People who knit and crochet buy much of their yarn in loose skeins, which tangle unless they are first wound into a ball. They need a hand-cranked yarn ball winder for home use. It should turn a skein into a firm, flat-ended ball with crossed strands that feeds from its centre. The yarn's end must catch without a knot, and the finished ball must slide off by hand.

The winder is used at a table's edge, by either hand, indoors among wool lint. It is held by the maker's existing table clamp, which is sold separately. Fingers and lint must be kept out of the drive. Between uses the winder lies in a craft box, so whatever reaches out sideways for the yarn must fold away without tools.

The maker moulds small household plastics and also bends wire and turns small steel parts. It cannot pinch or forge rod. Each winder is put together by one person at a bench, with a hand press and one screwdriver.

| Need | Target or limit |
|---|---|
| Yearly volume | 50,000 |
| Ball | 100 g of soft yarn, about 500 cm³, wound at 0.5 N tension |
| Speed | 200 m of yarn in 5 minutes, at 60 crank turns a minute |
| Hand force with a full ball | 10 N at most |
| Cranking | either way, up to 120 turns a minute |
| Yarn snags | no damage with 50 N of hand force on the crank |
| Knock on the yarn spool's free end | 50 N downward, no damage |
| Sideways knock on whatever guides the yarn | 10 N, no damage |
| Stored size, without clamp | 220 × 100 × 140 mm |
| Mass, without clamp | 300 g at most |
| Clamp's tongue | 20 mm wide, 5 mm thick, edges rounded 1.5 mm; enters at least 15 mm from the crank's side |

---

**What the ball and the hand demand**

1. **The ball sets the room.** On a tube about 40 mm across, 500 cm³ of yarn in a band averaging 50 mm long grows to √(500,000 / (50 × π/4) + 39.5²) ≈ 120 mm. Everything near the spool must clear that.

2. **The speed sets the step-up.** The mean wrap is π × (39.5 + 120)/2 ≈ 250 mm. Winding 200 m in 300 crank turns takes 0.67 m a turn, so the spool must turn at least 2.7 times as fast as the crank.

3. **A snag sets the strength.** With a 43 mm crank throw, 50 N gives 2,150 N·mm.

**Laying crossed strands**

4. **The spool spins and the guide moves.** The alternative is a tilted spool that orbits past a fixed eye. A tilted ball 120 mm across and 57 mm long sweeps up to √(120² + 57²) = 133 mm, so its axis must stand about 6 mm higher, and the full ball wobbles. With a spool on a fixed axis, only a light wire and its mount swing.

5. **A heart cam drives the guide.** A plain crank pin would be simpler, but it slows toward each end: the outer 13% of the stroke would get a third of the yarn. The heart cam moves a link 13 mm at an even speed, with only 10° of rounding on each side of a reversal. The path of the link's pins round it is equally wide in every direction, so two pins straddle the cam and no return spring is needed.

6. **The rocker keeps the speed even.** The link pushes a rocker pin 9.7 mm from the pivot, and the eye sits about 52 mm from it. Both follow the same sine, so the eye's travel along the spool is 13 × 51.8/9.7 ≈ 69 mm. The rocker swings 42° each way. This lever also magnifies play about five times, so the guide's pivots and the link's fork have 0.2 mm of running play where crank and spindle have 0.25 mm.

7. **Gears, not belts.** The spool makes (14 × 37)/(15 × 12) = 2.88 turns per double stroke. Because that is not whole, each strand lands beside the last. A belt to the guide that slipped 4% would bring the ratio to 3.0 and stack the strands.

**The gear train and the housing**

8. **One large gear drives both trains.** It has 59 teeth, module 1, and is 60.4 mm across, inside a hollow 65 mm wide. A 15-tooth pinion turns the spool 3.93 times per crank turn. A 14-tooth lay gear below drives a bevel pair into the foot. At a snag the teeth carry 2,150/29.5 = 73 N, or about 73/(6 × 0.35) = 35 MPa at the root, where damp nylon yields near 45.

9. **An upright and a hollow foot.** The spool's axis is 88 mm above the table and the foot's top is at 25.5 mm, which leaves 62.5 mm for the ball's 60 mm radius. The upright is 70 × 110 mm. The knob passes 1.4 mm above table level, so the crank must turn beyond the table's edge to leave room for fingers.

10. **The clamp's channel lies in the base.** It is 21 × 6.3 mm at its mouth and runs 20.9 mm in from the cover's face. The cover's lower screw passes through an eye on the channel's roof, which ties the clamped base to the housing.

**A guide that gives way**

11. **A sprung ball joins guide and rocker.** With a rigid joint, 10 N on the eye would put 10 × 52/7.2 = 72 N on the link at the stroke's end. Instead, a spring presses a 4 mm ball with 9 N into a V notch. It lets go at 9 × 7/52 = 1.2 N on the eye without friction, and at an estimated 2.3 N with it. The link then sees about 17 N. The same joint lets the guide fold against the foot.

**The spool and the crank**

12. **A tapered tube frees the ball.** It narrows from 39.5 to 36.4 mm. Six ribs 0.4 mm high keep the first wraps from slipping, and notches that close to 0.3 mm hold the yarn's end.

13. **A steel spindle takes the knock.** With 50 N near the spool's tip, the stress at its 5.6 mm shoulder is 50 × 85.6/17.2 ≈ 250 MPa. The 5 mm clip groove behind the front bearing sees 50 × 93.5 × (17/25)/12.3 ≈ 260 MPa. Cold-drawn free-cutting steel, which yields at about 440 MPa, bears both.

14. **The crank is bent 6 mm mild steel rod.** At a snag, bending of 99 MPa and torsion of 51 MPa combine to about 133 MPa where it enters the cover, and the cross hole sees an estimated 140 MPa, against a yield of 235. Since rod cannot be pinched here, a spring pin backs the knob's inner washer. A second one drives the large gear.

**How each piece is made**

At 50,000 a year, moulds suit every plastic piece.

- **Body, cover, base:** ABS, walls 2.2 to 2.4 mm, drafted. The body draws along the spool's axis, with one slide for the foot. The base needs one slide for the channel.
- **Spool, knob, cap:** PP, which lets the shallow snap grooves in spool and knob strip off their cores.
- **Drive gear, bevel wheel, rocker, guide holder, spool seat:** acetal. **Pinion, lay gear, link:** PA6. The teeth, the cam and the link's fork thus run acetal on nylon.
- **Yarn guide:** 2.5 mm stainless spring wire, bent and tumbled; the holder is moulded round its hook.
- **Spindle:** turned, knurled, zinc plated. **Crank:** bent, cross-drilled, plated. **Detent spring:** coiled.
- **Bought:** six 2.9 × 13 mm screws, five M6 washers, two 2 mm spring pins, an E-clip, a push nut and the ball.

**Order of assembly**

1. Put the lay gear into the body from behind, and the greased bevel wheel on its post.
2. Put the rocker on the guide holder, load ball and spring, and put them on their post.
3. Lay in the link and screw on the base.
4. Fit E-clip, pinion and washer to the spindle. Pass it through the nose, add the front washer and press on the spool seat.
5. Press the stop pin into the crank; add washer, knob, washer, push nut and cap.
6. Pass the crank through the cover; add washer and drive gear. Push the crank 5 mm further, press in the cross pin and draw it back into its trough.
7. Close the cover with the teeth in mesh, drive two screws and snap on the spool.

**Check against the brief**

| Target | Verdict |
|---|---|
| 50,000 a year | processes suit it; not costed |
| 100 g ball, flat-ended | size to be tested: about 120 mm, with room for an estimated 124 mm; flat ends not met, they are dished; firmness open: there is no yarn brake, so the eye's drag must be measured against 0.5 N |
| 200 m in 5 min | met by calculation: 0.98 m a turn, 3.4 min |
| 10 N hand force | to be tested: 0.5 × 60 × 3.93/43 = 2.7 N, an estimated 4 to 5 N with friction |
| Either way, 120 turns/min | no ratchet, so both ways work, and the crank's axis is midway across the housing, for either hand; speed to be tested |
| 50 N at a snag | to be tested: gears and crank hold; the knurled fits on the spindle must pass 2,150/3.93 = 547 N·mm; the guide wire sees 730 to 1,030 MPa, and its holder an estimated 27 to 38 MPa |
| 50 N knock on spool | to be tested: the spindle holds; the seat's fingers see an estimated 34 MPa |
| 10 N on guide | met: it folds. At the stroke's tip end it meets a stop after 5°, and the wire then bears 10 × 34/1.53 = 220 MPa in bending and 10 × 27/3.07 = 88 MPa in torsion, together 270 MPa against a tensile strength near 1,600 |
| Stored size | met: 193 × 86 × 126 mm of 220 × 100 × 140, guide folded, crank upright |
| 300 g | estimated 220 g; to be weighed |
| Clamp tongue | met: the channel's inner end is still 20.6 × 5.9 mm for 20 × 5, and 20.9 mm deep for 15. The clamp's frame must be checked against the crank, whose arm passes 12 mm from the cover |
| Lint and fingers | to be tested: the guide's slot stays open; a rib screens the cam behind it. If lint still gets in, the slot needs a flap |
| Ball slides off, end catches, feeds from centre | to be tested: the tube tapers, and the end held in its notches stays at the ball's centre |
| Hand press, one screwdriver | met: six screws of one size; the rest is pressed, snapped or laid in |

**Weak spots**

- A snag in the eye pulls with 2,150/3.93/19.75 = 28 N. At a 40 mm lever that would be about 1,400 MPa in a 2 mm wire, which might bend. The guide is therefore of 2.5 mm wire, which sees 28 × 40/1.53 = 730 MPa. If the skein snags instead, both strands pull on the eye: at a right angle, 28 × √2 = 40 N and about 1,030 MPa. The yarn's real angle must be settled and the wire's yield checked against it. The holder's plate is 4.75 mm thick, which leaves 1.1 mm of acetal above and below the wire. Beside the drum it is about 14 mm wide and bends at 28 × 51/(14 × 4.75²/6) = 27 MPa, where acetal yields near 65. The wire presses on it with up to 6 × 1,120/(2.5 × 11²) = 22 MPa. A snagged skein raises these two stresses to about 38 and 31 MPa, so a snag test must show that the acetal doesn't split.
- On the bare tube, strands lie about 2.8 mm apart, which is close for thick yarn. They spread to 4.8 mm on the full ball.
- The yarn trails the eye, so the band widens from an estimated 33 mm to 57 mm and the ball's ends are dished, not flat. A wound sample must show whether its edges hold. Since the brief asks for flat ends, the buyer must be asked whether dished ones will do.
- Without its clamp, the winder slides or tips under the crank's force.

design.py (build123d, millimetres) builds the pieces and their assembly, and ends with product, the parts list, where each made piece names the folder of its shop programs. Its other words: bodies: what moves as one, the first standing still; joins: how the copies of a body hold; joints: a tree, each at 0 in the pose drawn; holds_by: the pair that keeps a setting, or hand, or load; flexible: thin and springy; stops: copies that meet at the end of a range; couples: gears, screws, belts and cables; followers: pushed along until they touch; springs: their two ends; order: each copy with the way it comes from, and how far; show: about six seconds of the product at work; pushed: stays until it is moved on; edge: stands at a table's edge; carries: the load of its use; yearly: how many are made in a year; spec: the ratings, loads, sizes and flows of such a product; aside: pushed off its place meanwhile.

FILE: design.py
"""Yarn ball winder: the crank spins the spool, and through a bevel pair and a heart cam swings the yarn guide along it."""
from math import acos, asin, atan2, copysign, cos, degrees, hypot, pi, radians, sin, sqrt, tan

from build123d import *
from build123d import draft as draft_faces


# Housing: the cover's face is x = 0, the spool points to -x
length, width, height = 102, 70, 110
wall, base_wall, root_r = 2.4, 2.2, 0.6
draft, shut_draft = 1, 3  # degrees, on walls and where the mould shuts on itself
play, end_play, snug, grip = 0.25, 0.3, 0.05, 0.08  # running play, end play, resting and press fits
close_play = 0.2  # in the guide's drive, whose lever magnifies it
seam_x, front_x, nose_x, nose_d = -11.5, -31, -38.5, 42.6
split_z, foot_z, overhang = 9, 25.5, 0.15
near_r, far_r = 22, 33  # the upright's shoulders; the near one is centred on the spool
cover_r, bottom_r, toe_r, foot_r, heel_r = 11, 7.5, 20, 7, 6
blend_r, edge_r, nose_r, small_r, edge_break = 3.5, 1.5, 1, 0.5, 0.3
ear_z, tail_x, shut_off = 7, -8, 0.5  # the stepped seam between cover and base
lip, lip_h, lip_play = 1.1, 2.2, 0.1
well_d, tie_z = 7.5, 17
wells = {91.5: 10, tie_z: 4.5}  # height: depth of the cover's screw wells
collar_d, collar_h = 12, 2.5
slot_x, ledge_x = -32, -76  # the slot that the guide swings in and folds into, and its floor
slot_y, stop_x, stop_t = -16, -94, 2  # its far end stops the guide holder
channel_w, channel_h, channel_x = 21, 8.5, -22.5  # takes the 20 x 5 mm tongue of a table clamp
mouth_x, tie_r, spine_x = tail_x - shut_off, 3.8, -58  # the channel's eye and rib, which tie it to the housing
spine_y = -(channel_w + base_wall) / 2
rib, rib_h, foot_ribs, rib_angle = 1.3, 4.2, (-52, -60), 60
window_d, window_z, window_drop = 38.6, 15.3, 1.2  # clears the bevel wheel
spool_y, spool_z = near_r - width / 2, height - near_r

# Posts, hubs and fasteners
post_d, hub_d, hub_top, boss_wall, gusset_l = 6, 9.6, 21.2, 1.6, 14
screw_d, screw_l, head_d, head_h = 2.9, 13, 5.5, 2.4  # ST2.9 pan-head screws
pilot_d, clear_d, recess_d, recess_h = 2.3, 3.4, 6.4, 2.7
post_z = recess_h + boss_wall
post_swell = 0.1  # room in the bevel wheel for its post, which the screw inside it widens
base_posts = [(-37, spine_y), (-81, 18)]
washer_d, washer_bore, washer_t = 12, 6.4, 1.6  # ISO 7089 M6
nut_d, nut_t, nut_h, nut_teeth, nut_bite = 12, 0.3, 1.2, 6, 0.2  # push nut for a 6 mm rod
groove_d, groove_w, clip_d, clip_t = 5, 0.75, 11, 0.7  # DIN 6799 5

# Gears: 3.93 spool turns a crank turn, 2.88 spool turns a double stroke of the guide
spur_m, drive_teeth, pinion_teeth, lay_teeth = 1, 59, 15, 14
bevel_m, bevel_teeth, wheel_teeth, bevel_face = 1, 12, 37, 4
pressure, shift, backlash, bevel_backlash = radians(20), 0.3, 0.2, 0.3
gear_x, drive_w, lay_w, pinion_w, web, gear_rim, lead_in = -19, 6, 7, 8, 2, 3.5, 0.8
drive_chamfer = 2  # keeps the drive gear's teeth off the heels of the lay gear's bevel teeth
crank_z = spool_z - sqrt((spur_m * (drive_teeth + pinion_teeth) / 2) ** 2 - spool_y**2)
lay_centres, lay_angle = spur_m * (drive_teeth + lay_teeth) / 2, 290
lay_y, lay_z = lay_centres * cos(radians(lay_angle)), crank_z + lay_centres * sin(radians(lay_angle))
wheel_x, wheel_drop, wheel_hub = -42, 9.3, 9  # the bevel wheel's axis, and its underside below the lay axis
wheel_at = (wheel_x, lay_y)
drive_hub, lay_hub = (-22.5, -12), (-27.8, gear_x + lay_w / 2)  # thrust faces
stub_d, stub_x, lay_end_d, lay_end_x, lay_wall = 5, -38, 8, -7, 1.4  # the lay gear's hollow journals

# Crank and knob
rod_d, throw, arm_x, crank_bend, crank_angle = 6, 43, 15, 8, 251
rod_x, cross_d, cross_free, cross_l = -28, 2, 2.4, 14  # inner end; ISO 8752 spring pin, fitted and free
knob_x, knob_d, knob_l, neck_d, neck_l = 27.5, 17.5, 28.5, 15, 2
flutes, flute_w, flute_depth, flute_start = 8, 2.6, 0.9, 4.5
knob_bore, sleeve_d, sleeve_l, washer_sink = 13.3, 9.2, 16.5, 1.5
stop_l, stop_pin_x = 8, knob_x + washer_sink - washer_t - snug - cross_d / 2
cross_pin_at, stop_pin_at = Pos(Z=gear_x) * Rot(Y=90), Pos(throw, 0, stop_pin_x) * Rot(X=90)
nut_x = knob_x + sleeve_l + end_play + washer_t
rod_end_x = nut_x + 3.5
cap_d, cap_t = 14.5, 1.6
plug_l, plug_t, plug_neck, plug_bead = 5, 1.1, 2.5, 0.3

# Spool, measured forward from the root of its ring
flange_x, flange_d, dish, spool_angle = -46.5, 76, 2.5, 75
tube_d, tube_l, tip_r = 39.5, 89, 8
ring_d, ring_bore, ring_h, keys, key_w = 43, 40, 2, 4, 2.6
beads, bead_r, bead_h, bead_angle = 6, 5, 0.4, 30
tip_hole_d, notch_w, notch_depth, notch_lean = 14, 3, 7.6, 10  # the notch closes to 0.3
barb_z, barb, barb_window = 13, 0.5, 1.4
finger_l, finger_w, finger_t, finger_lean, finger_angle = 16, 7, 2, 0.3, 16
fin_l = 50

# Spindle
spindle_d, journal_d, seat_d, seat_l, grip_l = 6, 5, 5.6, 12, 8
bearing, step_x, journal_x = (-40, -28), -14, -6
shoulder_x = bearing[0] - washer_t - end_play
clip_x = bearing[1] + washer_t + end_play

# Guide and its drive: the heart cam sweeps the eye 69 mm along the spool at an even speed
pivot, holder_d, holder_z, wire_z = (-81, -13.5), 42, 3.1, 5.975
plate_t, skirt_from, skirt_arc = 4.75, 228, 87
dimple_r, dimple_from, dimple_arc = 12.5, 258, 50  # cores the holder's plate beside the wire
brace_r, brace_h, brace_angles = 16, 2.5, (242, 292)
cam_r, cam_stroke, cam_blend = 14.3, 13, 10  # to the link's pins at mid stroke; degrees on each side of a reversal
cam_h, cam_wall, cam_play = 3, 1.4, 0.3
socket_z = lay_z - wheel_drop - cam_h - snug
rocker_r, rocker_angle, link_angle, link_l = 9.7, 102, 203, 46  # swings 42 degrees each way
link_z, link_t, link_w, pad_d, yoke_w, yoke_slot = 2.9, 3, 4, 7.6, 14.4, 10
fork_w, fork_l, fork_tip, fork_slot = 9.4, 9.5, 2.8, 4.4  # the link's fork
jaws_at, jaws_l = 30, 5  # guide the link
pin_d, pin_z, pin_floor = 4, 3.2, 1.5
wire_d, wire_bend, wire_offset, wire_out, wire_up, wire_lean = 2.5, 4, 6.5, 43, 28, 16
coil_r, coil_pitch, coil_turns = 4, 3.7, 1.5
tail_start, tail_l, tail_splay = 3, 15, 8
hook_y, hook_l = -8.8, 12  # the wire's inner end, which the holder is moulded round

# Detent: a sprung ball in the rocker lies in a notch of the holder's drum, and lets go at about 2.3 N on the eye
drum_d, notch_r, ball_d, detent_angle = 12, 4.2, 4, -75
spring_d, spring_wire, spring_coils, spring_l, spring_free = 3.8, 0.5, 8, 8, 12  # 9 N fitted
ball_z = hub_top - end_play - ball_d / 2 - 0.5
ball_r = notch_r + sqrt(2) * ball_d / 2
spring_r = ball_r + sqrt(ball_d**2 - (spring_d - 2 * spring_wire) ** 2) / 2
fold_range = (-36, 68.2)  # from the slot's far end to the side of the foot

slope, fine = tan(radians(draft)), tan(radians(draft / 2))  # bearings and pilots have half the draft
standing = (Align.CENTER, Align.CENTER, Align.MIN)


def along_x(y, z, x=0, angle=0):
    """A place whose z runs along +x."""
    return Plane.YZ.location * Pos(y, z, x) * Rot(Z=angle)


def boss(d, tip, root, lean=slope, mode=Mode.ADD):
    """A round boss along z, d across at its tip and drafted toward its root."""
    with Locations(Plane((0, 0, tip), z_dir=(0, 0, root - tip))):
        Cone(d / 2, d / 2 + abs(root - tip) * lean, abs(root - tip), align=standing, mode=mode)


def cored(d, floor, mouth, lean=slope):
    """A moulded hole, d across at its floor and drafted toward its mouth."""
    boss(d, floor, mouth, lean, Mode.SUBTRACT)


def pin(d, start, end, mode=Mode.ADD):
    """A plain round seat along z."""
    with Locations((0, 0, (start + end) / 2)):
        Cylinder(d / 2, abs(end - start), mode=mode)


def bore(d, start, end):
    pin(d, start, end, Mode.SUBTRACT)


def pilot(mouth, floor):
    cored(pilot_d - 2 * abs(floor - mouth) * fine, floor, mouth, fine)


def blend(radius=root_r):
    """Rounds the corner where the last feature meets the piece."""
    fillet(edges(Select.NEW), radius)


def post(d, tip, root, lean=slope):
    """A boss that grows out of a wall, with a fillet round its root."""
    boss(d, tip, root + copysign(root_r, root - tip), lean)
    blend()


def pocket(d, floor, mouth):
    """A moulded hollow with a fillet round its floor."""
    cored(d, floor, mouth)
    fillet(edges(Select.LAST).filter_by(GeomType.CIRCLE).sort_by(SortBy.RADIUS)[0], root_r)


def funnel(d, mouth, floor, size=lead_in):
    """A lead-in at the mouth of a hole."""
    cored(d, mouth + copysign(size, floor - mouth), mouth, lean=1)


def tooth_gap(teeth, module, shifted, widened):
    """A tooth gap centred on +x, with involute flanks and a round root; widened: its share of the backlash."""
    pitch_r = module * teeth / 2
    flank = []
    for depth in (-1.1, -0.8, -0.5, -0.1, 0.4, 0.9, 1.4):
        r = pitch_r + (shifted + depth) * module
        roll = acos(min(1, pitch_r * cos(pressure) / r))
        half = (pi / 2 - 2 * shifted * tan(pressure) + widened / module) / teeth
        half += tan(roll) - roll - tan(pressure) + pressure
        flank.append((r * cos(half), r * sin(half)))
    other = [(x, -y) for x, y in flank]
    with BuildSketch() as gap:
        with BuildLine():
            Spline(flank)
            Line(flank[-1], other[-1])
            Spline(other)
            ThreePointArc(other[0], (pitch_r + (shifted - 1.4) * module, 0), flank[0])
        make_face()
    return gap.face()


def spur_outline(teeth, shifted):
    gap = tooth_gap(teeth, spur_m, shifted, backlash / 2)
    with BuildSketch() as outline:
        Circle(spur_m * (teeth / 2 + 1 + shifted))
        with PolarLocations(0, teeth):
            add(gap, mode=Mode.SUBTRACT)
    return outline.sketch


def bevel_gear(teeth, mate, shifted, widened, back):
    """A straight bevel gear with its apex at the origin and its back at z = back."""
    cone, reach, addendum = atan2(teeth, mate), bevel_m * hypot(teeth, mate) / 2, bevel_m * (1 + shifted)
    tip = Vector(reach * sin(cone) + addendum * cos(cone), reach * cos(cone) - addendum * sin(cone))
    toe = tip * (1 - bevel_face / reach)
    heel = Plane((0, 0, reach / cos(cone)), (cos(cone), 0, -sin(cone)), (sin(cone), 0, cos(cone)))
    section = heel * tooth_gap(teeth / cos(cone), bevel_m, shifted, widened)
    with BuildPart() as gap:
        loft([section.scale(size, about=(0, 0, 0)) for size in (0.4, 1.3)], ruled=True)
    with BuildPart() as gear:
        with BuildSketch(Plane.XZ):
            Polygon((0, toe.Y), toe, tip, (tip.X + (back - tip.Y) * slope, back), (0, back), align=None)
        revolve()
        with PolarLocations(0, teeth):
            add(gap.part, mode=Mode.SUBTRACT)
    return gear.part


def upright(inset, to_x):
    """The upright's outline, drafted forward from the seam."""
    with BuildPart() as form:
        with BuildSketch(Plane((seam_x, 0, 0), (0, -1, 0), (-1, 0, 0))) as outline:
            Rectangle(width - 2 * inset, height - inset, align=(Align.CENTER, Align.MIN))
            fillet(outline.vertices().group_by(Axis.Y)[-1].sort_by(Axis.X)[-1], near_r - inset)
            fillet(outline.vertices().group_by(Axis.Y)[-1].sort_by(Axis.X)[0], far_r - inset)
        extrude(amount=seam_x - to_x, taper=draft)
    return form.part


def footprint(inset, to_x):
    """The outline of foot and base, which follows the upright's draft."""
    side = [(x, width / 2 - inset + (x - seam_x) * slope) for x in (to_x, inset - length)]
    with BuildSketch() as outline:
        Polygon(*side, *[(x, -y) for x, y in reversed(side)], align=None)
        fillet(outline.vertices().group_by(Axis.X)[0], toe_r - inset)
    return outline.sketch


def foot(inset, to_x, taper):
    with BuildPart() as form:
        extrude(Pos(Z=split_z) * footprint(inset, to_x), foot_z, dir=(0, 0, 1), taper=taper)
        split(bisect_by=Plane((front_x, 0, foot_z - max(inset, 0)), z_dir=(slope, 0, -1)))
        fillet(form.faces().sort_by(Axis.Z)[-1].edges().sort_by(Axis.X)[:-1], foot_r - inset)
    return form.part


def rebate():
    """Takes the cover's lip"""
    return upright(wall - lip - lip_play, seam_x - lip_h - end_play)


def window():
    with BuildPart() as form:
        with Locations(wheel_at):
            boss(window_d, window_z - window_drop, split_z)
            boss(window_d - 2 * bevel_face, window_z, window_z - window_drop, bevel_face / window_drop)
    return form.part


def channel(start_x, end_x, floor_z, outset=0):
    """The room for a table clamp's tongue, drafted inward."""
    with BuildPart() as form:
        with BuildSketch(Plane((start_x, 0, (floor_z + channel_h) / 2), (0, -1, 0), (-1, 0, 0))):
            RectangleRounded(channel_w + 2 * outset, channel_h - floor_z + 2 * outset, edge_r + outset)
        extrude(amount=start_x - end_x, taper=draft)
    return form.part


def cover_side():
    """All that lies behind the cover's seam, which steps round the body's heel and the base's tail."""
    heel_x = seam_x - heel_r
    with BuildPart() as form:
        with BuildSketch(Plane.XZ):
            with BuildLine():
                Polyline((heel_x, split_z), (heel_x + 0.1, ear_z), (tail_x - shut_off, ear_z - shut_off), (tail_x, 0),
                         (tail_x, -height), (length, -height), (length, 2 * height), (seam_x, 2 * height), (seam_x, split_z + heel_r))
                RadiusArc((seam_x, split_z + heel_r), (heel_x, split_z), heel_r + 1)
            make_face()
        extrude(amount=width, both=True)
    return form.part


def make_body():
    inside_x, floor_x, roof_z = front_x + wall, nose_x + wall, foot_z - wall
    with BuildPart() as gear_case:  # the hollow of upright and nose
        add(upright(wall, inside_x))
        fillet(gear_case.faces().sort_by(Axis.X)[0].edges().sort_by(Axis.Z)[1:], root_r)
        with Locations(along_x(spool_y, spool_z)):
            boss(nose_d - 2 * wall, floor_x, inside_x + root_r)
        fillet(gear_case.edges().sort_by(Axis.X)[0], root_r)
    with BuildPart() as body:
        # foot and nose blend into the front face, and the upright's outline trims them flush
        with Locations((front_x, 0, split_z)):
            Box(-front_x, 2 * width, height, align=(Align.MIN, Align.CENTER, Align.MIN))
        add(foot(-overhang, seam_x, 0))
        blend(blend_r)
        with Locations(along_x(spool_y, spool_z)):
            boss(nose_d, nose_x, inside_x)
        blend(blend_r)
        fillet(body.edges().filter_by(Plane.YZ).sort_by_distance((nose_x, spool_y, spool_z))[0], nose_r)
        add(upright(0, -length - 1), mode=Mode.INTERSECT)
        fillet(body.edges().sort_by_distance((front_x, width / 2, crank_z))[0], edge_r)
        add([cover_side(), rebate(), gear_case.part, foot(wall, front_x, draft)], mode=Mode.SUBTRACT)
        # bearings of spindle, crank and lay gear
        with Locations(along_x(spool_y, spool_z)):
            post(hub_d, bearing[0], nose_x)
            post(hub_d, bearing[1], floor_x)
        with Locations(along_x(0, crank_z)):
            post(hub_d, drive_hub[0] - end_play, inside_x)
        with Locations(along_x(lay_y, lay_z)):
            pin(stub_d + wall, lay_hub[0] - end_play, front_x)
        with BuildSketch(Plane((wheel_x, lay_y, roof_z), (1, 0, 0), (0, 0, -1))):
            Rectangle(front_x + wall / 2 - wheel_x, stub_d + 2 * boss_wall, align=(Align.MIN, Align.CENTER))
        extrude(amount=roof_z - window_z, taper=draft)
        # ribs
        with BuildSketch(Plane.YZ.offset(floor_x)):
            with Locations((spool_y, spool_z)), PolarLocations(0, 2, rib_angle, 180):
                Rectangle(nose_d - wall, rib)
        with BuildSketch(Plane.YZ.offset(inside_x)):
            with Locations((0, crank_z)):
                Rectangle(width - wall, rib)
        extrude(amount=rib_h, taper=draft)
        with BuildSketch(Plane((0, 0, roof_z), (1, 0, 0), (0, 0, -1))):
            with Locations([(x, 0) for x in foot_ribs]):
                Rectangle(rib, width)
        ribs = extrude(amount=1.5 * rib_h, taper=draft, mode=Mode.PRIVATE)
        add(ribs & foot(wall / 2, front_x, 0))
        # bosses for the cover's screws; the lower one ends at the base's eye
        for (z, depth), root in zip(wells.items(), (floor_x, inside_x)):
            with Locations(along_x(0, z)):
                end = mouth_x - wall if z == tie_z else -depth - boss_wall
                post(post_d, end, root, fine)
                pilot(end, root)
        add(window(), mode=Mode.SUBTRACT)
        # posts for the base's screws, on gussets; two of them carry the guide holder and the bevel wheel
        with Locations(pivot, *base_posts):
            post(post_d, post_z, roof_z, fine)
        with Locations(wheel_at):
            boss(post_d, post_z, roof_z, fine)
        with Locations(pivot, wheel_at, *base_posts):
            with Locations((0, 0, hub_top)), PolarLocations(0, 2, 0, 180):
                Box(gusset_l, rib, roof_z - hub_top, align=standing)
            pilot(post_z, roof_z)
        # a ring keeps the detent's ball in the rocker's pocket
        add(Pos(*pivot, hub_top) * make_washer(gusset_l + 2 * rib, gusset_l - small_r, roof_z - hub_top))
        # the bearings' bores; only the spindle's goes through
        for y, z, d, floor in ((spool_y, spool_z, spindle_d, bearing[0]), (0, crank_z, rod_d, inside_x),
                               (lay_y, lay_z, stub_d, stub_x - 1)):
            with Locations(along_x(y, z)):
                cored(d + play, floor, gear_x, fine)
        with Locations(along_x(0, crank_z)):
            funnel(rod_d + play, drive_hub[0] - end_play, inside_x)
    return body.part


def pillow(inset):
    """The cover's rounded form."""
    with BuildPart() as form:
        with Locations((-inset, 0, height / 2)):
            Box(-front_x, width - 2 * inset, height - 2 * inset, align=(Align.MAX, Align.CENTER, Align.CENTER))
        fillet(form.edges().filter_by(Axis.X).group_by(Axis.Z)[-1].sort_by(Axis.Y)[0], near_r - inset)
        fillet(form.edges().filter_by(Axis.X).group_by(Axis.Z)[-1].sort_by(Axis.Y)[-1], far_r - inset)
        fillet(form.faces().sort_by(Axis.X)[-1].edges().sort_by(Axis.Z)[1:], cover_r - inset)
        fillet(form.faces().sort_by(Axis.Z)[0].edges().sort_by(Axis.X)[1:], bottom_r - inset)
    return form.part


def make_cover():
    with BuildPart() as rim:  # the lip that centres it in the body
        add(upright(wall - lip, seam_x - lip_h))
        add(pillow(wall), mode=Mode.SUBTRACT)
        split(bisect_by=Plane.XY.offset(split_z + heel_r + 1))
    with BuildPart() as cover:
        add(pillow(0))
        add(pillow(wall), mode=Mode.SUBTRACT)
        add(cover_side(), mode=Mode.INTERSECT)
        add(rim.part)
        add(channel(0, tail_x, -channel_h, boss_wall) & pillow(wall / 2))  # a hood up to the base's channel
        add(channel(0, seam_x, -channel_h), mode=Mode.SUBTRACT)
        with Locations(along_x(0, tie_z)):  # bears on the base's eye
            boss(clear_d + 2 * boss_wall, mouth_x, -wells[tie_z] - boss_wall)
        for z, depth in wells.items():
            with Locations(along_x(0, z)):
                floor_d = well_d - 2 * depth * slope
                post(floor_d + 2 * boss_wall, -depth - boss_wall, -wall)
                cored(floor_d, -depth, 0)
                cored(clear_d, -depth, seam_x - wall, fine)
        with Locations(along_x(0, crank_z)):
            thrust_x = drive_hub[1] + washer_t + end_play
            boss(collar_d, collar_h, 0)
            post(hub_d, thrust_x, -wall)
            cored(rod_d + play, 0, thrust_x, fine)
            cored(well_d, 0, collar_h)
        # rear bearings of spindle and lay gear
        for y, z, d, end in ((spool_y, spool_z, journal_d, seam_x), (lay_y, lay_z, lay_end_d, lay_hub[1] + end_play)):
            with Locations(along_x(y, z)):
                post(d + 2 * boss_wall, end, -wall)
                cored(d + play - snug, -wall, end, fine)
                funnel(d + play, end, -wall)
        # ribs take a knock on the spool from its rear bearing to the walls
        with BuildSketch(Plane((-wall, spool_y, spool_z), (0, 1, 0), (-1, 0, 0))):
            with PolarLocations(0, 2, -rib_angle, 180):
                Rectangle(2 * near_r, rib)
            Circle(journal_d / 2 + 1, mode=Mode.SUBTRACT)
        ribs = extrude(amount=2 * rib_h, taper=draft, mode=Mode.PRIVATE)
        add(ribs & pillow(wall / 2))
    return cover.part


def tray(inset):
    """The base's rounded form."""
    with BuildPart() as form:
        with BuildSketch(Plane.XY.offset(inset)) as outline:
            add(footprint(inset, -inset))
            fillet(outline.vertices().group_by(Axis.X)[-1], cover_r - inset)
        extrude(amount=split_z - inset)
        fillet(form.faces().sort_by(Axis.Z)[0].edges(), bottom_r - inset)
    return form.part


def guide_slot():
    with BuildPart() as form:
        with BuildSketch(Plane((slot_x, slot_y, split_z), (-1, 0, 0), (0, 0, -1))):
            Rectangle(length, width, align=(Align.MIN, Align.MAX))
        extrude(amount=split_z - base_wall, taper=shut_draft)
    return form.part

def make_base():
    with BuildPart() as ledge:
        extrude(footprint(0, slot_x - shut_off), base_wall, dir=(0, 0, 1))
        split(bisect_by=Plane.YZ.offset(ledge_x))
        split(bisect_by=Plane.XZ)
        fillet(ledge.edges().group_by(Axis.Z)[0].sort_by(Axis.Y)[0], edge_r)
    with BuildPart() as stop:
        with BuildSketch(Plane((stop_x, slot_y, 0))):
            Rectangle(toe_r, 2 * stop_t, align=(Align.MAX, Align.CENTER))
        extrude(amount=split_z, taper=draft)
    with BuildPart() as tie:  # the eye on the channel's roof, which the cover's lower screw passes through
        with BuildSketch(Plane.YZ.offset(mouth_x)) as outline:
            top, roof_z = tie_z + sqrt(2) * tie_r, channel_h + boss_wall
            Polygon((roof_z - top, roof_z), (top - roof_z, roof_z), (0, top), align=None)
            fillet(outline.vertices().sort_by(Axis.Y)[-1], tie_r)
        extrude(amount=-wall)
        draft_faces(tie.faces().sort_by(Axis.X)[0], Plane.XY.offset(tie_z - post_d / 2), draft / 2)
    with BuildPart() as jaws:  # their flared mouth finds the link as the base goes on
        with BuildSketch(Plane.YZ.offset(jaws_at)) as outline:
            Rectangle(link_w + 2 * web, base_wall + link_t, align=(Align.CENTER, Align.MIN))
            with Locations((0, link_z - snug)):
                Rectangle(link_w + play, link_t, align=(Align.CENTER, Align.MIN), mode=Mode.SUBTRACT)
            chamfer(outline.vertices().group_by(Axis.Y)[-1].sort_by(Axis.X)[1:3], lead_in)
        extrude(amount=jaws_l / 2, both=True)
    with BuildPart() as base:
        add(tray(0))
        add([tray(base_wall) - stop.part, guide_slot(), cover_side()], mode=Mode.SUBTRACT)
        add(ledge.part)
        # the clamp's channel; one of its walls runs on past a screw as a rib, which also screens the cam
        with BuildSketch(Plane((mouth_x, 0, base_wall - 1))):
            Rectangle(mouth_x - channel_x, channel_w + 2 * base_wall, align=(Align.MAX, Align.CENTER))
        extrude(amount=roof_z - base_wall + 1, taper=draft)
        with BuildSketch(Plane((channel_x + 1, spine_y, base_wall - 1))):
            Rectangle(channel_x - spine_x, boss_wall, align=(Align.MAX, Align.CENTER))
        extrude(amount=split_z - base_wall + 1, taper=draft)
        add(tie.part)
        add(channel(mouth_x, channel_x + boss_wall, base_wall), mode=Mode.SUBTRACT)
        with Locations(along_x(0, tie_z)):
            bore(clear_d, mouth_x, seam_x)
        # the link slides on a pad and between two jaws
        with Locations(Pos(wheel_at) * Rot(Z=link_angle)):
            pin(yoke_w, base_wall, link_z - snug)
            add(jaws.part)
        # screw seats; the one under the bevel wheel places the base, guides the link and carries the wheel
        with Locations(pivot):
            post(hub_d, post_z, base_wall)
        with Locations(wheel_at):
            boss(hub_d, socket_z, base_wall)
            chamfer(edges(Select.LAST).sort_by(Axis.Z)[-1], lead_in)
            cored(post_d + close_play, post_z, split_z)
        with Locations(base_posts):
            boss(hub_d, socket_z, base_wall)
            cored(post_d + 2 * play, post_z, split_z)
        with Locations(pivot, wheel_at, *base_posts):
            cored(recess_d, recess_h, 0)
            bore(clear_d, recess_h, post_z)
    return base.part


def tube_bore(z):
    """The spool's inside radius at z."""
    return tube_d / 2 - wall - z * slope


def tube(inset):
    with BuildPart() as form:
        boss(tube_d - 2 * inset - 2 * (tube_l - inset) * slope, tube_l - inset, 0)
        fillet(form.edges().sort_by(Axis.Z)[-1], tip_r - inset)
    return form.part


def make_spool():
    with BuildPart() as bead:  # a low rib that keeps the first wraps from slipping
        pin(2 * bead_r, wall / 2, tube_l - tip_r)
        chamfer(bead.edges().sort_by(Axis.Z)[-1], 2 * bead_h)
    with BuildPart() as spool:
        with BuildSketch(Plane.XZ):
            with BuildLine():
                rim_r = (flange_d - wall) / 2
                Polyline((ring_d / 2, wall), (0, wall), (0, -ring_h), (ring_d / 2, -ring_h), (ring_d / 2, 0), (ring_d / 2 + 1, 0))
                front = TangentArc((ring_d / 2, wall), (rim_r, wall - dish), tangent=(1, 0))
                back = TangentArc((ring_d / 2 + 1, 0), (rim_r, -dish), tangent=(1, 0))
                ThreePointArc(front @ 1, (flange_d / 2, wall / 2 - dish), back @ 1)
            make_face()
        revolve()
        add(tube(0))
        blend(wall / 2)
        with PolarLocations(tube_d / 2 + bead_h - bead_r, beads, bead_angle):
            add(Rot(0, -draft, 180) * bead.part)
        add(tube(wall), mode=Mode.SUBTRACT)
        bore(ring_bore, -ring_h, 0)
        fillet(spool.edges().filter_by(GeomType.CIRCLE).sort_by_distance((0, 0, 0))[0], wall / 2)
        with PolarLocations(ring_bore / 2, keys):
            Box(ring_d - ring_bore + 1, key_w, ring_h, align=(Align.CENTER, Align.CENTER, Align.MAX), mode=Mode.SUBTRACT)
        # groove for the seat's barbs
        r, shoulder, ramp = tube_bore(barb_z), barb_z - barb / 2 - play, finger_l + 3 * barb
        with BuildSketch(Plane.XZ):
            Polygon((r - barb, shoulder - barb / 2), (r + barb, shoulder + barb / 2), (r + barb, (2 * shoulder + ramp) / 3),
                    (r - barb, ramp), align=None)
        revolve(mode=Mode.SUBTRACT)
        # open tip, with notches that catch the yarn's end
        bore(tip_hole_d, tube_l - wall, tube_l)
        with BuildSketch(Plane.XZ):
            with Locations((0, tube_l - notch_depth / 2)):
                Trapezoid(notch_w, notch_depth, 90 - notch_lean, rotation=180)
        extrude(amount=tube_d, both=True, mode=Mode.SUBTRACT)
    return spool.part


def finger_band():
    """The width of the seat's two fingers."""
    with BuildPart() as form:
        with BuildSketch(Plane.XY.offset(-web)):
            Rectangle(ring_d, finger_w, finger_angle)
        extrude(amount=web + finger_l, taper=shut_draft)
    return form.part


def finger_windows():
    """Openings through which the mould forms the seat's barbs"""
    r = tube_bore(barb_z)
    with BuildPart() as form:
        with BuildSketch(Plane.XZ):
            Polygon((r - 2 * barb, -web), (r + barb_window, -web), (r + barb, barb_z), (r - 2 * barb, barb_z), align=None)
        revolve()
        add(finger_band(), mode=Mode.INTERSECT)
    return form.part


def make_spool_seat():
    r, hub_z = tube_bore(barb_z) - snug, flange_x - shoulder_x
    root = r - finger_lean
    with BuildPart() as fingers:  # snap into the spool
        with BuildSketch(Plane.XZ):
            Polygon((root - finger_t, -web), (root, -web), (r, barb_z - barb / 2), (r + barb, barb_z), (r + barb, barb_z + barb),
                    (root, finger_l), (r - finger_t, finger_l), align=None)
        revolve()
        add(finger_band(), mode=Mode.INTERSECT)
    with BuildPart() as fins:  # centre the tube and take its side load
        with BuildSketch():
            with PolarLocations(0, 2, finger_angle + 45, 180):
                Rectangle(tube_d, web)
        extrude(amount=fin_l)
        draft_faces(fins.faces().filter_by(Plane.XY, reverse=True), Plane.XY, draft / 2)
        add(tube(wall + play / 2), mode=Mode.INTERSECT)
    with BuildPart() as key:  # its pointed edge finds the slot in the spool's ring
        Box(ring_d + 2 * play, key_w - play, web, align=(Align.CENTER, Align.CENTER, Align.MAX))
        chamfer(key.edges().filter_by(Axis.X).group_by(Axis.Z)[-1], lead_in)
    with BuildPart() as seat:
        pin(ring_bore - 2 * play, -web, 0)
        with PolarLocations(0, keys // 2, 0, 180):
            add(key.part)
        add(finger_windows(), mode=Mode.SUBTRACT)
        add(fingers.part)
        # the hub; it is pressed on until the spindle's tip meets the floor of its bore
        post(hub_d, hub_z, -web)
        post(hub_d, fin_l, 0)
        add(fins.part)
        bore(seat_d - grip, hub_z, hub_z + seat_l)
        cored(seat_d - grip, hub_z + seat_l - grip_l, hub_z, fine)
        funnel(seat_d, hub_z, 0, edge_break)
        bore(seat_d / 2, hub_z, hub_z + seat_l + web)
        cored(spindle_d, hub_z + seat_l + web, fin_l)
    return seat.part


def make_spindle():
    """Knurled under the pinion and the spool seat; the knurls are drawn plain"""
    with BuildPart() as spindle:
        pin(spindle_d, shoulder_x, step_x)
        chamfer(spindle.edges().sort_by(Axis.Z)[-1], edge_break)
        pin(seat_d, shoulder_x - seat_l, shoulder_x)
        pin(journal_d, step_x, journal_x)
        chamfer([spindle.edges().sort_by(Axis.Z)[end] for end in (0, -1)], edge_break)
        bore(spindle_d, clip_x, clip_x + groove_w)
        pin(groove_d, clip_x, clip_x + groove_w)
    return spindle.part


def make_pinion():
    """Is pressed on until its hub meets the E-clip"""
    end = clip_x + groove_w - gear_x
    with BuildPart() as pinion:
        extrude(spur_outline(pinion_teeth, shift), pinion_w / 2, both=True)
        boss(hub_d, end, 0)
        bore(spindle_d - grip, end, pinion_w)
        cored(spindle_d + play, -pinion_w / 2, end)
    return pinion.part


def make_drive_gear():
    front, back = (x - gear_x for x in drive_hub)
    floor = cross_d / 2 + snug
    with BuildPart() as gear:
        Cylinder(spur_m * (drive_teeth / 2 + 1 - shift), drive_w)
        chamfer(gear.edges().sort_by(Axis.Z)[0], drive_chamfer)  # leads the teeth into mesh as the cover closes
        with BuildSketch(Plane.XY.offset(-drive_w)), PolarLocations(0, drive_teeth):
            add(tooth_gap(drive_teeth, spur_m, -shift, backlash / 2))
        extrude(amount=2 * drive_w, mode=Mode.SUBTRACT)
        for side, end in ((-1, front), (1, back)):
            pocket(spur_m * (drive_teeth - 2 * shift) - 2 * gear_rim, side * web / 2, side * drive_w / 2)
            post(rod_d + 2 * web, end, side * web / 2)
        # the cross pin lies on the floor of a trough, in the plane of the web, and keeps the gear on the crank
        for end, w in ((front, cross_free + 2 * web), (floor + web, cross_free + 2 * web), (back, web)):
            with BuildSketch():
                SlotCenterToCenter(cross_l, w)
            extrude(amount=abs(end), dir=(0, 0, end), taper=draft)
        with BuildSketch(Plane.XY.offset(floor)):
            SlotCenterToCenter(cross_l, cross_free)
        extrude(amount=front - floor, mode=Mode.SUBTRACT)
        bore(rod_d + play / 2, front, back)
    return gear.part


def make_lay_gear():
    """A spur gear and the bevel pinion on one hollow shaft"""
    tip, front, back, end = (x - wheel_x for x in (stub_x, *lay_hub, lay_end_x))
    face = back - lay_w
    with BuildPart() as gear:
        add(bevel_gear(bevel_teeth, wheel_teeth, shift, backlash / 2, face))
        extrude(Pos(Z=face) * spur_outline(lay_teeth, shift), lay_w)
        boss(stub_d, tip, face, fine)
        pin(stub_d + wall, front, face)
        boss(lay_end_d, end, back, fine)
        chamfer([gear.edges().sort_by(Axis.Z)[n] for n in (0, -1)], small_r)
        cored(stub_d - 2 * lay_wall, tip + web, end, fine)
        cored(lay_end_d - 2 * lay_wall - 2 * play, front + web, end, fine)
    return gear.part


def cam_lift(angle):
    """The link's way from mid stroke: even for half a turn each way, with a parabola at each reversal."""
    angle = abs((angle + 180) % 360 - 180)
    reversal = max(0, cam_blend - angle) ** 2 - max(0, angle + cam_blend - 180) ** 2
    return cam_stroke * (angle - 90 + reversal / 2 / cam_blend) / (180 - cam_blend)


def heart(inset):
    """The outline that lies inset within the path of the link's pins; that path is equally wide in every direction."""
    path = Edge.make_spline([Vector(cam_r + cam_lift(a), 0).rotate(Axis.Z, a) for a in range(0, 360, 2)], periodic=True)
    places = [k / 120 for k in range(120)]
    return Face(Wire(Edge.make_spline([path @ u + (path % u).rotate(Axis.Z, 90) * inset for u in places], periodic=True)))


def make_bevel_wheel():
    """Turns on a post in the foot; the heart cam under it drives the link"""
    inset = (pin_d + cam_play) / 2
    with BuildPart() as wheel:
        add(bevel_gear(wheel_teeth, bevel_teeth, -shift, bevel_backlash - backlash / 2, wheel_drop))
        pocket(bevel_m * wheel_teeth - 2 * bevel_face - web, wheel_drop - web, 0)
        post(wheel_hub, lay_z - window_z + close_play - snug, wheel_drop - web)
        with BuildSketch(Plane.XY.offset(wheel_drop)) as cam:
            add(heart(inset))
            add(heart(inset + cam_wall), mode=Mode.SUBTRACT)
            Circle(wheel_hub / 2)
            fillet([v for v in cam.vertices() if abs(v.Y) > 1], small_r)
        extrude(amount=cam_h)
        cored(post_d + post_swell + close_play, wheel_drop + cam_h, 0, fine)
    return wheel.part


def make_link():
    """Its yoke slides on the base's boss with a pin on each side of the cam; its fork swings the rocker"""
    with BuildPart() as link:
        with BuildSketch():
            SlotCenterToCenter(cam_stroke + 2 * end_play, yoke_w)
            SlotCenterToCenter(2 * cam_r, pad_d)
            Rectangle(link_l, link_w, align=(Align.MIN, Align.CENTER))
            with Locations((link_l, fork_tip)):
                RectangleRounded(fork_w, fork_l, fork_w / 4, align=(Align.CENTER, Align.MAX))
                SlotCenterToCenter(2 * fork_slot, pin_d + close_play, 90, mode=Mode.SUBTRACT)
            SlotCenterToCenter(cam_stroke + 2 * end_play, yoke_slot, mode=Mode.SUBTRACT)
        extrude(amount=link_t)
        with Locations((-cam_r, 0), (cam_r, 0)):
            boss(pin_d, socket_z + cam_h - end_play - link_z, link_t, fine)
            cored(boss_wall, link_t + pin_floor, 0)
        chamfer(link.edges().group_by(Axis.Z)[-1], lead_in)  # leads each pin back under the wheel's rim
    return link.part


def trough(inset=0, taper=draft / 2):
    """The rocker's pocket for ball and spring, running outward at detent_angle and open to the roof of the foot"""
    with BuildPart() as form:
        with BuildSketch(Plane.XY.offset(ball_z - ball_d / 2 - snug + inset)):
            with Locations((spring_r + spring_l - inset, 0)):
                Rectangle(spring_r + spring_l - notch_r - inset, ball_d + close_play - 2 * inset, align=(Align.MAX, Align.CENTER))
        extrude(amount=hub_top - end_play - ball_z + ball_d / 2 + snug - inset, taper=-taper)
    return Rot(Z=detent_angle) * form.part


def make_rocker():
    """Turns on the holder's drum and swings it through the detent"""
    under, top = wire_z + plate_t / 2 + brace_h + snug, hub_top - end_play
    with BuildPart() as rocker:
        boss(drum_d + 2 * web + close_play, under, top, fine)
        add(trough(-boss_wall))
        with Locations((rocker_r, 0)):
            boss(post_d, link_z + link_t + end_play, top, fine)
            pin(pin_d, pin_z, link_z + link_t + end_play)
            cored(post_d - 2 * boss_wall, link_z + link_t + pin_floor, top, fine)
        add(trough(), mode=Mode.SUBTRACT)
        cored(drum_d + close_play, top, under, fine)
    return rocker.part


def holder_form():
    """The guide holder without the wire, which lies at z = 0."""
    under, over, skirt, top = -plate_t / 2, plate_t / 2, holder_z - wire_z, hub_top - end_play - wire_z
    seat = post_z + snug - wire_z  # rests on the base's boss, which the plate reaches down around
    with BuildPart() as drum:
        with BuildSketch(Plane.XY.offset(top)):
            Circle(drum_d / 2)
            with PolarLocations(notch_r + (ball_d - 2 * (top + wire_z - ball_z) * fine) / sqrt(2), 1, rocker_angle + detent_angle):
                RectangleRounded(ball_d, ball_d, small_r, 45, mode=Mode.SUBTRACT)
        extrude(amount=-top)
        draft_faces(drum.faces().filter_by(Plane.XY, reverse=True), Plane.XY.offset(top), draft / 2)
    with BuildPart() as holder:
        # a thick sector with a skirt
        with BuildSketch(Plane.XZ.rotated((0, 0, skirt_from))):
            Polygon((0, seat), (drum_d / 2, seat), (drum_d / 2, under), (holder_d / 2 - web, under),
                    (holder_d / 2 - web, skirt), (holder_d / 2 - snug, skirt),
                    (holder_d / 2, 0), (holder_d / 2, over), (0, over), align=None)
        revolve(revolution_arc=skirt_arc)
        with BuildSketch(Plane.XZ.rotated((0, 0, dimple_from))), Locations((dimple_r, under)):
            Rectangle(holder_d / 2 - web - dimple_r, plate_t / 2, align=Align.MIN)
        revolve(revolution_arc=dimple_arc, mode=Mode.SUBTRACT)
        # braces carry the yarn's pull from the wire into the drum, and the rocker rests on them
        with BuildSketch(Plane.XY.offset(over)):
            for angle in brace_angles:
                with PolarLocations(brace_r / 2, 1, angle):
                    SlotOverall(brace_r, web)
        extrude(amount=brace_h, taper=draft)
        pin(hub_d, seat, 0)
        add(drum.part)
        cored(post_d + close_play, seat, top, fine)
    return holder.part


def make_guide_holder():
    return holder_form() - make_yarn_guide()


def make_yarn_guide():
    lean = radians(wire_lean)
    elbow, up = Vector(-wire_offset, -wire_out), Vector(0, -sin(lean), cos(lean))
    hook, top = (hook_l - wire_offset, hook_y), elbow + up * wire_up
    eye = Plane(top - (coil_r, 0, 0), (1, 0, 0), (0, -cos(lean), -sin(lean)))
    coil = eye * Helix(coil_pitch, coil_turns * coil_pitch, coil_r)
    with BuildPart() as guide:
        with BuildLine():
            FilletPolyline(hook, (-wire_offset, hook_y), elbow, top, radius=wire_bend)
            Spline([coil @ (k / 12) for k in range(13)], tangents=(up, -up), tangent_scalars=(1, 1))
            knee = coil @ 1 - up * tail_start  # the tail splays, and leads the yarn into the coil
            FilletPolyline(coil @ 1, knee, knee - up.rotate(Axis.X, -tail_splay) * tail_l, radius=wire_bend)
        with BuildSketch(Plane(hook, z_dir=(1, 0, 0))):
            Circle(wire_d / 2)
        sweep()
        chamfer(guide.faces().filter_by(GeomType.PLANE).edges(), edge_break)
    return guide.part


def make_crank():
    with BuildPart() as crank:
        with BuildLine(Plane.XZ):
            FilletPolyline((0, rod_x), (0, arm_x), (throw, arm_x), (throw, rod_end_x), radius=crank_bend)
        with BuildSketch(Plane.XY.offset(rod_x)):
            Circle(rod_d / 2)
        sweep()
        chamfer([crank.edges().sort_by(Axis.Z)[n] for n in (0, -1)], small_r)
        with Locations(cross_pin_at, stop_pin_at):
            bore(cross_d, -rod_d, rod_d)
    return crank.part


def plug(longer=0):
    """The cap's plug below the knob's rim, with a snap bead whose flanks are flat enough to strip"""
    r, crest, end = knob_bore / 2 - plug_neck * slope, -plug_neck - small_r, -plug_l - longer
    with BuildPart() as form:
        with BuildSketch(Plane.XZ):
            Polygon((0, 0), (0, end), (r + plug_bead - small_r, end), (r + plug_bead, crest - small_r - longer),
                    (r + plug_bead, crest), (r, -plug_neck), (knob_bore / 2, 0), align=None)
        revolve()
    return form.part


def make_knob():
    with BuildPart() as flute:
        Cylinder(flute_w / 2, knob_l, align=standing)
        fillet(flute.edges().sort_by(Axis.Z)[0], flute_w / 2 - 0.1)
    with BuildPart() as knob:
        boss(knob_d - (knob_l - neck_l) * slope, knob_l, neck_l)
        fillet(knob.edges().filter_by(GeomType.CIRCLE), small_r)
        boss(neck_d, 0, neck_l)
        fillet(knob.edges().sort_by(Axis.Z)[0], small_r)
        with PolarLocations((knob_d + flute_w) / 2 - flute_depth + knob_l / 2 * slope, flutes, 180 / flutes):
            add(Pos(Z=flute_start) * Rot(Y=-draft) * flute.part, mode=Mode.SUBTRACT)
        # hollow, with a sleeve that runs on the crank between two washers, and a groove for the cap's bead
        floor = washer_sink + wall
        pocket(knob_bore - 2 * (knob_l - floor) * slope, floor, knob_l)
        add(Pos(Z=knob_l) * plug(end_play), mode=Mode.SUBTRACT)
        post(sleeve_d, sleeve_l, floor)
        cored(rod_d + play, washer_sink, sleeve_l, fine)
        cored(washer_d + 2 * play, washer_sink, 0)
    return knob.part


def make_knob_cap():
    with BuildPart() as cap:
        pin(cap_d, 0, cap_t)
        fillet(cap.edges().sort_by(Axis.Z)[-1], small_r)
        # a hollow plug that snaps into the knob
        add(plug())
        pocket(knob_bore - 2 * plug_t, 0, -plug_l)
    return cap.part


def make_screw():
    with BuildPart() as screw:
        pin(head_d, 0, head_h)
        chamfer(screw.edges().sort_by(Axis.Z)[-1], 1)
        pin(screw_d, pilot_d - screw_l, 0)
        boss(screw_d - pilot_d, -screw_l, pilot_d - screw_l, lean=0.5)
    return screw.part


def make_washer(d, hole, t):
    with BuildPart() as washer:
        pin(d, 0, t)
        bore(hole, 0, t)
    return washer.part


def make_clip():
    with BuildPart() as clip:
        add(make_washer(clip_d, groove_d, clip_t))
        Box(clip_d, 0.8 * groove_d, clip_t, align=(Align.MIN, Align.CENTER, Align.MIN), mode=Mode.SUBTRACT)
    return clip.part


def make_push_nut():
    with BuildPart() as nut:
        with BuildSketch(Plane.XZ):
            rim_r, tooth_r = nut_d / 2 - nut_h, (rod_d - nut_bite) / 2
            Polygon((nut_d / 2, 0), (nut_d / 2, nut_t), (rim_r, nut_t), (tooth_r, nut_h), (tooth_r, nut_h - nut_t), (rim_r, 0),
                    align=None)
        revolve()
        with PolarLocations(0, nut_teeth):
            Box(rim_r - nut_t, small_r, nut_h, align=(Align.MIN, Align.CENTER, Align.MIN), mode=Mode.SUBTRACT)
    return nut.part


def make_detent_spring():
    return make_washer(spring_d, spring_d - 2 * spring_wire, spring_l)


def make_spring_pin(length):
    with BuildPart() as spring_pin:
        Cylinder(cross_d / 2, length)
        bore(0.6 * cross_d, -length / 2, length / 2)
        Box(cross_d, play, length, align=(Align.MIN, Align.CENTER, Align.CENTER), mode=Mode.SUBTRACT)
    return spring_pin.part


def meshed(driver, teeth, toward, mate, facing):
    """The angle of a gear in mesh with its driver; they meet at the driver's angle toward and its own angle facing."""
    return facing + (180 + (toward - driver) * teeth) / mate


def rocking(lift):
    """The rocker's angle when the link stands at lift."""
    return link_angle - 90 + degrees(asin(lift / rocker_r))


wheel_phase = 23  # teeth from the cam's notch to the mesh
pinion_angle = degrees(atan2(spool_z - crank_z, spool_y))

pinion_turn = meshed(crank_angle, drive_teeth, pinion_angle, pinion_teeth, pinion_angle + 180)

lay_turn = meshed(crank_angle, drive_teeth, lay_angle, lay_teeth, lay_angle - 180)
wheel_turn = meshed(lay_turn, bevel_teeth, 270, wheel_teeth, wheel_phase * 360 / wheel_teeth)
lift = cam_lift(link_angle + wheel_turn)
on_link = Pos(*wheel_at, link_z) * Rot(Z=link_angle) * Pos(X=lift)
on_crank = along_x(0, crank_z, angle=crank_angle)
on_knob = on_crank * Pos(throw, 0, knob_x)
on_spool = along_x(spool_y, spool_z, flange_x, spool_angle) * Rot(X=180)
on_rocker = Pos(pivot) * Rot(Z=rocking(lift))
on_guide = on_rocker * Pos(Z=wire_z) * Rot(Z=-rocker_angle)
on_detent = on_rocker * Rot(Z=detent_angle) * Pos(Z=ball_z) * Rot(Y=90)

if __name__ == "__main__":
    screw, washer = make_screw(), make_washer(washer_d, washer_bore, washer_t)
    assembly = Compound(children=[
        Location() * make_body(),  # Body-1
        Location() * make_cover(),  # Cover-1
        Location() * make_base(),  # Base-1
        on_spool * make_spool(),  # Spool-1
        on_spool * make_spool_seat(),  # Spool seat-1
        along_x(spool_y, spool_z) * make_spindle(),  # Spindle-1
        along_x(spool_y, spool_z, gear_x, pinion_turn) * make_pinion(),  # Pinion-1
        along_x(spool_y, spool_z, clip_x + snug / 2) * make_clip(),  # E-clip-1
        along_x(spool_y, spool_z, bearing[1] + end_play / 2) * washer,  # Washer-1
        along_x(spool_y, spool_z, shoulder_x + end_play / 2) * washer,  # Washer-2
        on_crank * make_crank(),  # Crank-1
        on_crank * Pos(Z=gear_x) * make_drive_gear(),  # Drive gear-1
        on_crank * cross_pin_at * make_spring_pin(cross_l),  # Cross pin-1
        on_crank * stop_pin_at * make_spring_pin(stop_l),  # Stop pin-1
        on_crank * Pos(Z=drive_hub[1] + end_play / 2) * washer,  # Washer-3
        on_knob * make_knob(),  # Knob-1
        on_knob * Pos(Z=washer_sink - washer_t - snug) * washer,  # Washer-4
        on_knob * Pos(Z=sleeve_l + end_play) * washer,  # Washer-5
        on_knob * Pos(Z=nut_x - knob_x) * make_push_nut(),  # Push nut-1
        on_knob * Pos(Z=knob_l) * make_knob_cap(),  # Knob cap-1
        along_x(lay_y, lay_z, wheel_x, lay_turn) * make_lay_gear(),  # Lay gear-1
        Pos(wheel_x, lay_y, lay_z) * Rot(X=180) * Rot(Z=wheel_turn) * make_bevel_wheel(),  # Bevel wheel-1
        on_link * make_link(),  # Link-1
        on_rocker * make_rocker(),  # Rocker-1
        on_detent * Pos(Z=ball_r) * Sphere(ball_d / 2),  # Detent ball-1
        on_detent * Pos(Z=spring_r) * make_detent_spring(),  # Detent spring-1
        on_guide * make_guide_holder(),  # Guide holder-1
        on_guide * make_yarn_guide(),  # Yarn guide-1
        *[along_x(0, z, -depth) * screw for z, depth in wells.items()],  # Screw
        *[Pos(x, y, recess_h) * Rot(X=180) * screw for x, y in (pivot, wheel_at, *base_posts)],  # Screw
    ])

cream, ivory, blue, buff = "#f4f2e2 plastic", "#f3efcb plastic", "#1d3a8f plastic", "#d9c48a plastic"
behind, ahead, below, above = [1, 0, 0], [-1, 0, 0], [0, 0, -1], [0, 0, 1]
detent_way = on_detent.z_axis.direction
product = {
    "name": "Hand-cranked yarn ball winder",
    "yearly": 50000,
    "pieces": {
        "Body": {"folder": "body", "material": "ABS", "finish": cream},
        "Cover": {"folder": "cover", "material": "ABS", "finish": blue},
        "Base": {"folder": "base", "material": "ABS", "finish": blue},
        "Spool": {"folder": "spool", "material": "PP", "finish": ivory},
        "Spool seat": {"folder": "spool_seat", "material": "acetal (POM)", "finish": buff},
        "Spindle": {"folder": "spindle", "material": "free-cutting steel 11SMnPb30", "finish": "zinc steel"},
        "Pinion": {"folder": "pinion", "material": "PA6", "finish": ivory},
        "Drive gear": {"folder": "drive_gear", "material": "acetal (POM)", "finish": buff},
        "Lay gear": {"folder": "lay_gear", "material": "PA6", "finish": ivory},
        "Bevel wheel": {"folder": "bevel_wheel", "material": "acetal (POM)", "finish": buff},
        "Link": {"folder": "link", "material": "PA6", "finish": ivory},
        "Rocker": {"folder": "rocker", "material": "acetal (POM)", "finish": buff},
        "Guide holder": {"folder": "guide_holder", "material": "acetal (POM)", "finish": buff},
        "Yarn guide": {"folder": "yarn_guide", "material": "stainless spring steel 301", "finish": "stainless steel"},
        "Crank": {"folder": "crank", "material": "mild steel S235", "finish": "brass"},
        "Knob": {"folder": "knob", "material": "PP", "finish": blue},
        "Knob cap": {"folder": "knob_cap", "material": "PP", "finish": blue},
        "Detent spring": {"folder": "detent_spring", "material": "spring steel", "finish": "spring steel"},
        "Detent ball": {"bought": "BALL 4"},
        "Screw": {"bought": "TAPPING 2.9x13"},
        "Washer": {"bought": "ISO7089 M6"},
        "Push nut": {"bought": "push nut for a 6 mm rod, 12 x 0.3", "material": "spring steel", "finish": "blackened steel",
                     "flexible": True},
        "E-clip": {"bought": "DIN6799 5"},
        "Cross pin": {"bought": "spring pin ISO 8752 2x14", "material": "spring steel", "finish": "blackened steel"},
        "Stop pin": {"bought": "spring pin ISO 8752 2x8, yellow zinc", "material": "spring steel", "finish": "brass"},
    },
    "bodies": {
        "frame": ["Body-1", "Cover-1", "Base-1"],
        "crank": ["Crank-1", "Drive gear-1", "Cross pin-1", "Stop pin-1", "Washer-3", "Washer-4", "Washer-5", "Push nut-1"],
        "knob": ["Knob-1", "Knob cap-1"],
        "spool": ["Spindle-1", "Pinion-1", "Spool seat-1", "Spool-1", "E-clip-1", "Washer-1", "Washer-2"],
        "lay gear": ["Lay gear-1"],
        "bevel wheel": ["Bevel wheel-1"],
        "link": ["Link-1"],
        "rocker": ["Rocker-1", "Detent spring-1"],
        "ball": ["Detent ball-1"],
        "guide": ["Guide holder-1", "Yarn guide-1"],
    },
    "joins": [
        ["Pinion-1", "Spindle-1", "press"],
        ["Spool seat-1", "Spindle-1", "press"],
        ["Spool-1", "Spool seat-1", "snap"],
        ["Cross pin-1", "Crank-1", "press"],  # both pins grip by their own spring, and are drawn at their fitted size
        ["Stop pin-1", "Crank-1", "press"],
        ["Push nut-1", "Crank-1", "clamp"],
        ["Knob cap-1", "Knob-1", "snap"],
        ["Guide holder-1", "Yarn guide-1", "overmould"],
    ],
    "joints": [
        {"name": "crank", "type": "hinge", "on": "frame", "moves": "crank", "at": [0, 0, crank_z], "axis": behind},
        {"name": "knob", "type": "hinge", "on": "crank", "moves": "knob", "at": on_knob.position, "axis": behind},
        {"name": "spool", "type": "hinge", "on": "frame", "moves": "spool", "at": [nose_x, spool_y, spool_z], "axis": behind},
        {"name": "lay gear", "type": "hinge", "on": "frame", "moves": "lay gear", "at": [gear_x, lay_y, lay_z], "axis": behind},
        {"name": "bevel wheel", "type": "hinge", "on": "frame", "moves": "bevel wheel", "at": [*wheel_at, window_z - web], "axis": below},
        {"name": "link", "type": "slide", "on": "frame", "moves": "link", "at": (on_link * Pos(cam_r, 0, link_t / 2)).position,
         "axis": on_link.x_axis.direction, "range": [-cam_stroke / 2 - lift, cam_stroke / 2 - lift]},
        {"name": "swing", "type": "hinge", "on": "frame", "moves": "rocker", "at": [*pivot, window_z], "axis": above,
         "range": [rocking(end * cam_stroke / 2) - rocking(lift) for end in (-1, 1)]},
        {"name": "fold", "type": "hinge", "on": "rocker", "moves": "guide", "at": [*pivot, window_z], "axis": above,
         "range": fold_range, "holds_by": ["Detent ball-1", "Guide holder-1"]},
        {"name": "detent", "type": "slide", "on": "rocker", "moves": "ball", "at": (on_detent * Pos(Z=ball_r)).position,
         "axis": detent_way, "range": [0, 1.2]},
    ],
    "stops": [
        {"joint": "fold", "at": fold_range[0], "between": ["Guide holder-1", "Base-1"]},
        {"joint": "fold", "at": fold_range[1], "between": ["Yarn guide-1", "Body-1"]},
    ],
    "followers": [
        {"joint": "link", "between": ["Link-1", "Bevel wheel-1"], "pushed": True},
        {"joint": "swing", "between": ["Rocker-1", "Link-1"], "pushed": True},
        {"joint": "detent", "between": ["Detent ball-1", "Guide holder-1"], "toward": -1},
    ],
    "springs": [{"copy": "Detent spring-1", "from": ["ball", (on_detent * Pos(Z=spring_r)).position],
                 "to": ["rocker", (on_detent * Pos(Z=spring_r + spring_l)).position]}],
    "couples": [
        {"follows": "spool", "drive": "crank", "ratio": -drive_teeth / pinion_teeth, "between": ["Pinion-1", "Drive gear-1"]},
        {"follows": "lay gear", "drive": "crank", "ratio": -drive_teeth / lay_teeth, "between": ["Lay gear-1", "Drive gear-1"]},
        {"follows": "bevel wheel", "drive": "lay gear", "ratio": -bevel_teeth / wheel_teeth, "between": ["Bevel wheel-1", "Lay gear-1"]},
    ],
    "carries": [{"on": ["Spool-1"], "newtons": 1.5}],  # a cake of 100 g, and the yarn's pull
    "order": [
        {"put": ["Body-1"]},
        {"put": ["Lay gear-1"], "from": behind, "travel": 35},
        {"put": ["Bevel wheel-1"], "from": below, "travel": 25},
        {"group": "guide", "steps": [
            {"put": ["Yarn guide-1"]},
            {"put": ["Guide holder-1"], "from": below, "travel": 20},  # moulded round the wire
            {"put": ["Rocker-1"], "from": above, "travel": 20},
            {"put": ["Detent ball-1"], "from": above, "travel": 10},
            {"put": ["Detent spring-1"], "from": above, "travel": 10}]},
        {"put": ["@guide"], "from": below, "travel": 40},
        {"put": ["Link-1"], "from": below, "travel": 10},
        {"put": ["Base-1"], "from": below, "travel": 25},
        {"put": ["Screw-3", "Screw-4", "Screw-5", "Screw-6"], "from": below, "travel": 20},
        {"group": "spindle", "steps": [
            {"put": ["Spindle-1"]},
            {"put": ["E-clip-1"], "from": [0, -1, 0], "travel": 12},
            {"put": ["Pinion-1"], "from": behind, "travel": 25},
            {"put": ["Washer-1"], "from": ahead, "travel": 30}]},
        {"put": ["@spindle"], "from": behind, "travel": 65},
        {"put": ["Washer-2"], "from": ahead, "travel": 20},
        {"put": ["Spool seat-1"], "from": ahead, "travel": 20},
        {"group": "cover", "steps": [
            {"put": ["Crank-1"]},
            {"put": ["Stop pin-1"], "from": on_crank.y_axis.direction, "travel": 10},
            {"put": ["Washer-4"], "from": behind, "travel": 25},
            {"put": ["Knob-1"], "from": behind, "travel": 25},
            {"put": ["Washer-5"], "from": behind, "travel": 15},
            {"put": ["Push nut-1"], "from": behind, "travel": 15},
            {"put": ["Knob cap-1"], "from": behind, "travel": 10},
            {"put": ["Cover-1"], "from": ahead, "travel": 35},
            {"put": ["Washer-3"], "from": ahead, "travel": 25},
            {"put": ["Drive gear-1"], "from": ahead, "travel": 20},
            # the crank is pushed 5 mm further in, so that its cross hole stands clear of the gear
            {"put": ["Cross pin-1"], "from": on_crank.x_axis.direction, "travel": 15,
             "aside": {name: [5, 0, 0] for name in ("Cover-1", "Washer-3", "Drive gear-1")}}]},
        {"put": ["@cover"], "from": behind, "travel": 35},
        {"put": ["Screw-1", "Screw-2"], "from": behind, "travel": 25},
        {"put": ["Spool-1"], "from": ahead, "travel": 55},
    ],
    "edge": [1, 0, 0],  # the crank turns beyond the table's edge; in use a table clamp in the channel holds the base
    "show": [
        {"move": {"fold": 62}, "seconds": 0.8},
        {"move": {"fold": 0}, "seconds": 0.7},
        {"move": {"crank": -720, "knob": 720}, "seconds": 5, "steady": True},
    ],
    "spec": {
        "work": [{"drive": "crank", "by": "hand", "out": "spool", "travel": 360 * drive_teeth / pinion_teeth, "newtons": 30}],
        # a hand's full force on the knob while the yarn is snagged, and a knock on the spool's tip
        "loads": [{"joint": "crank", "newtons": 50},
                  {"on": "Spool-1", "newtons": 50, "way": below, "at": [flange_x - tube_l + tip_r, spool_y, spool_z]}],
    },
}
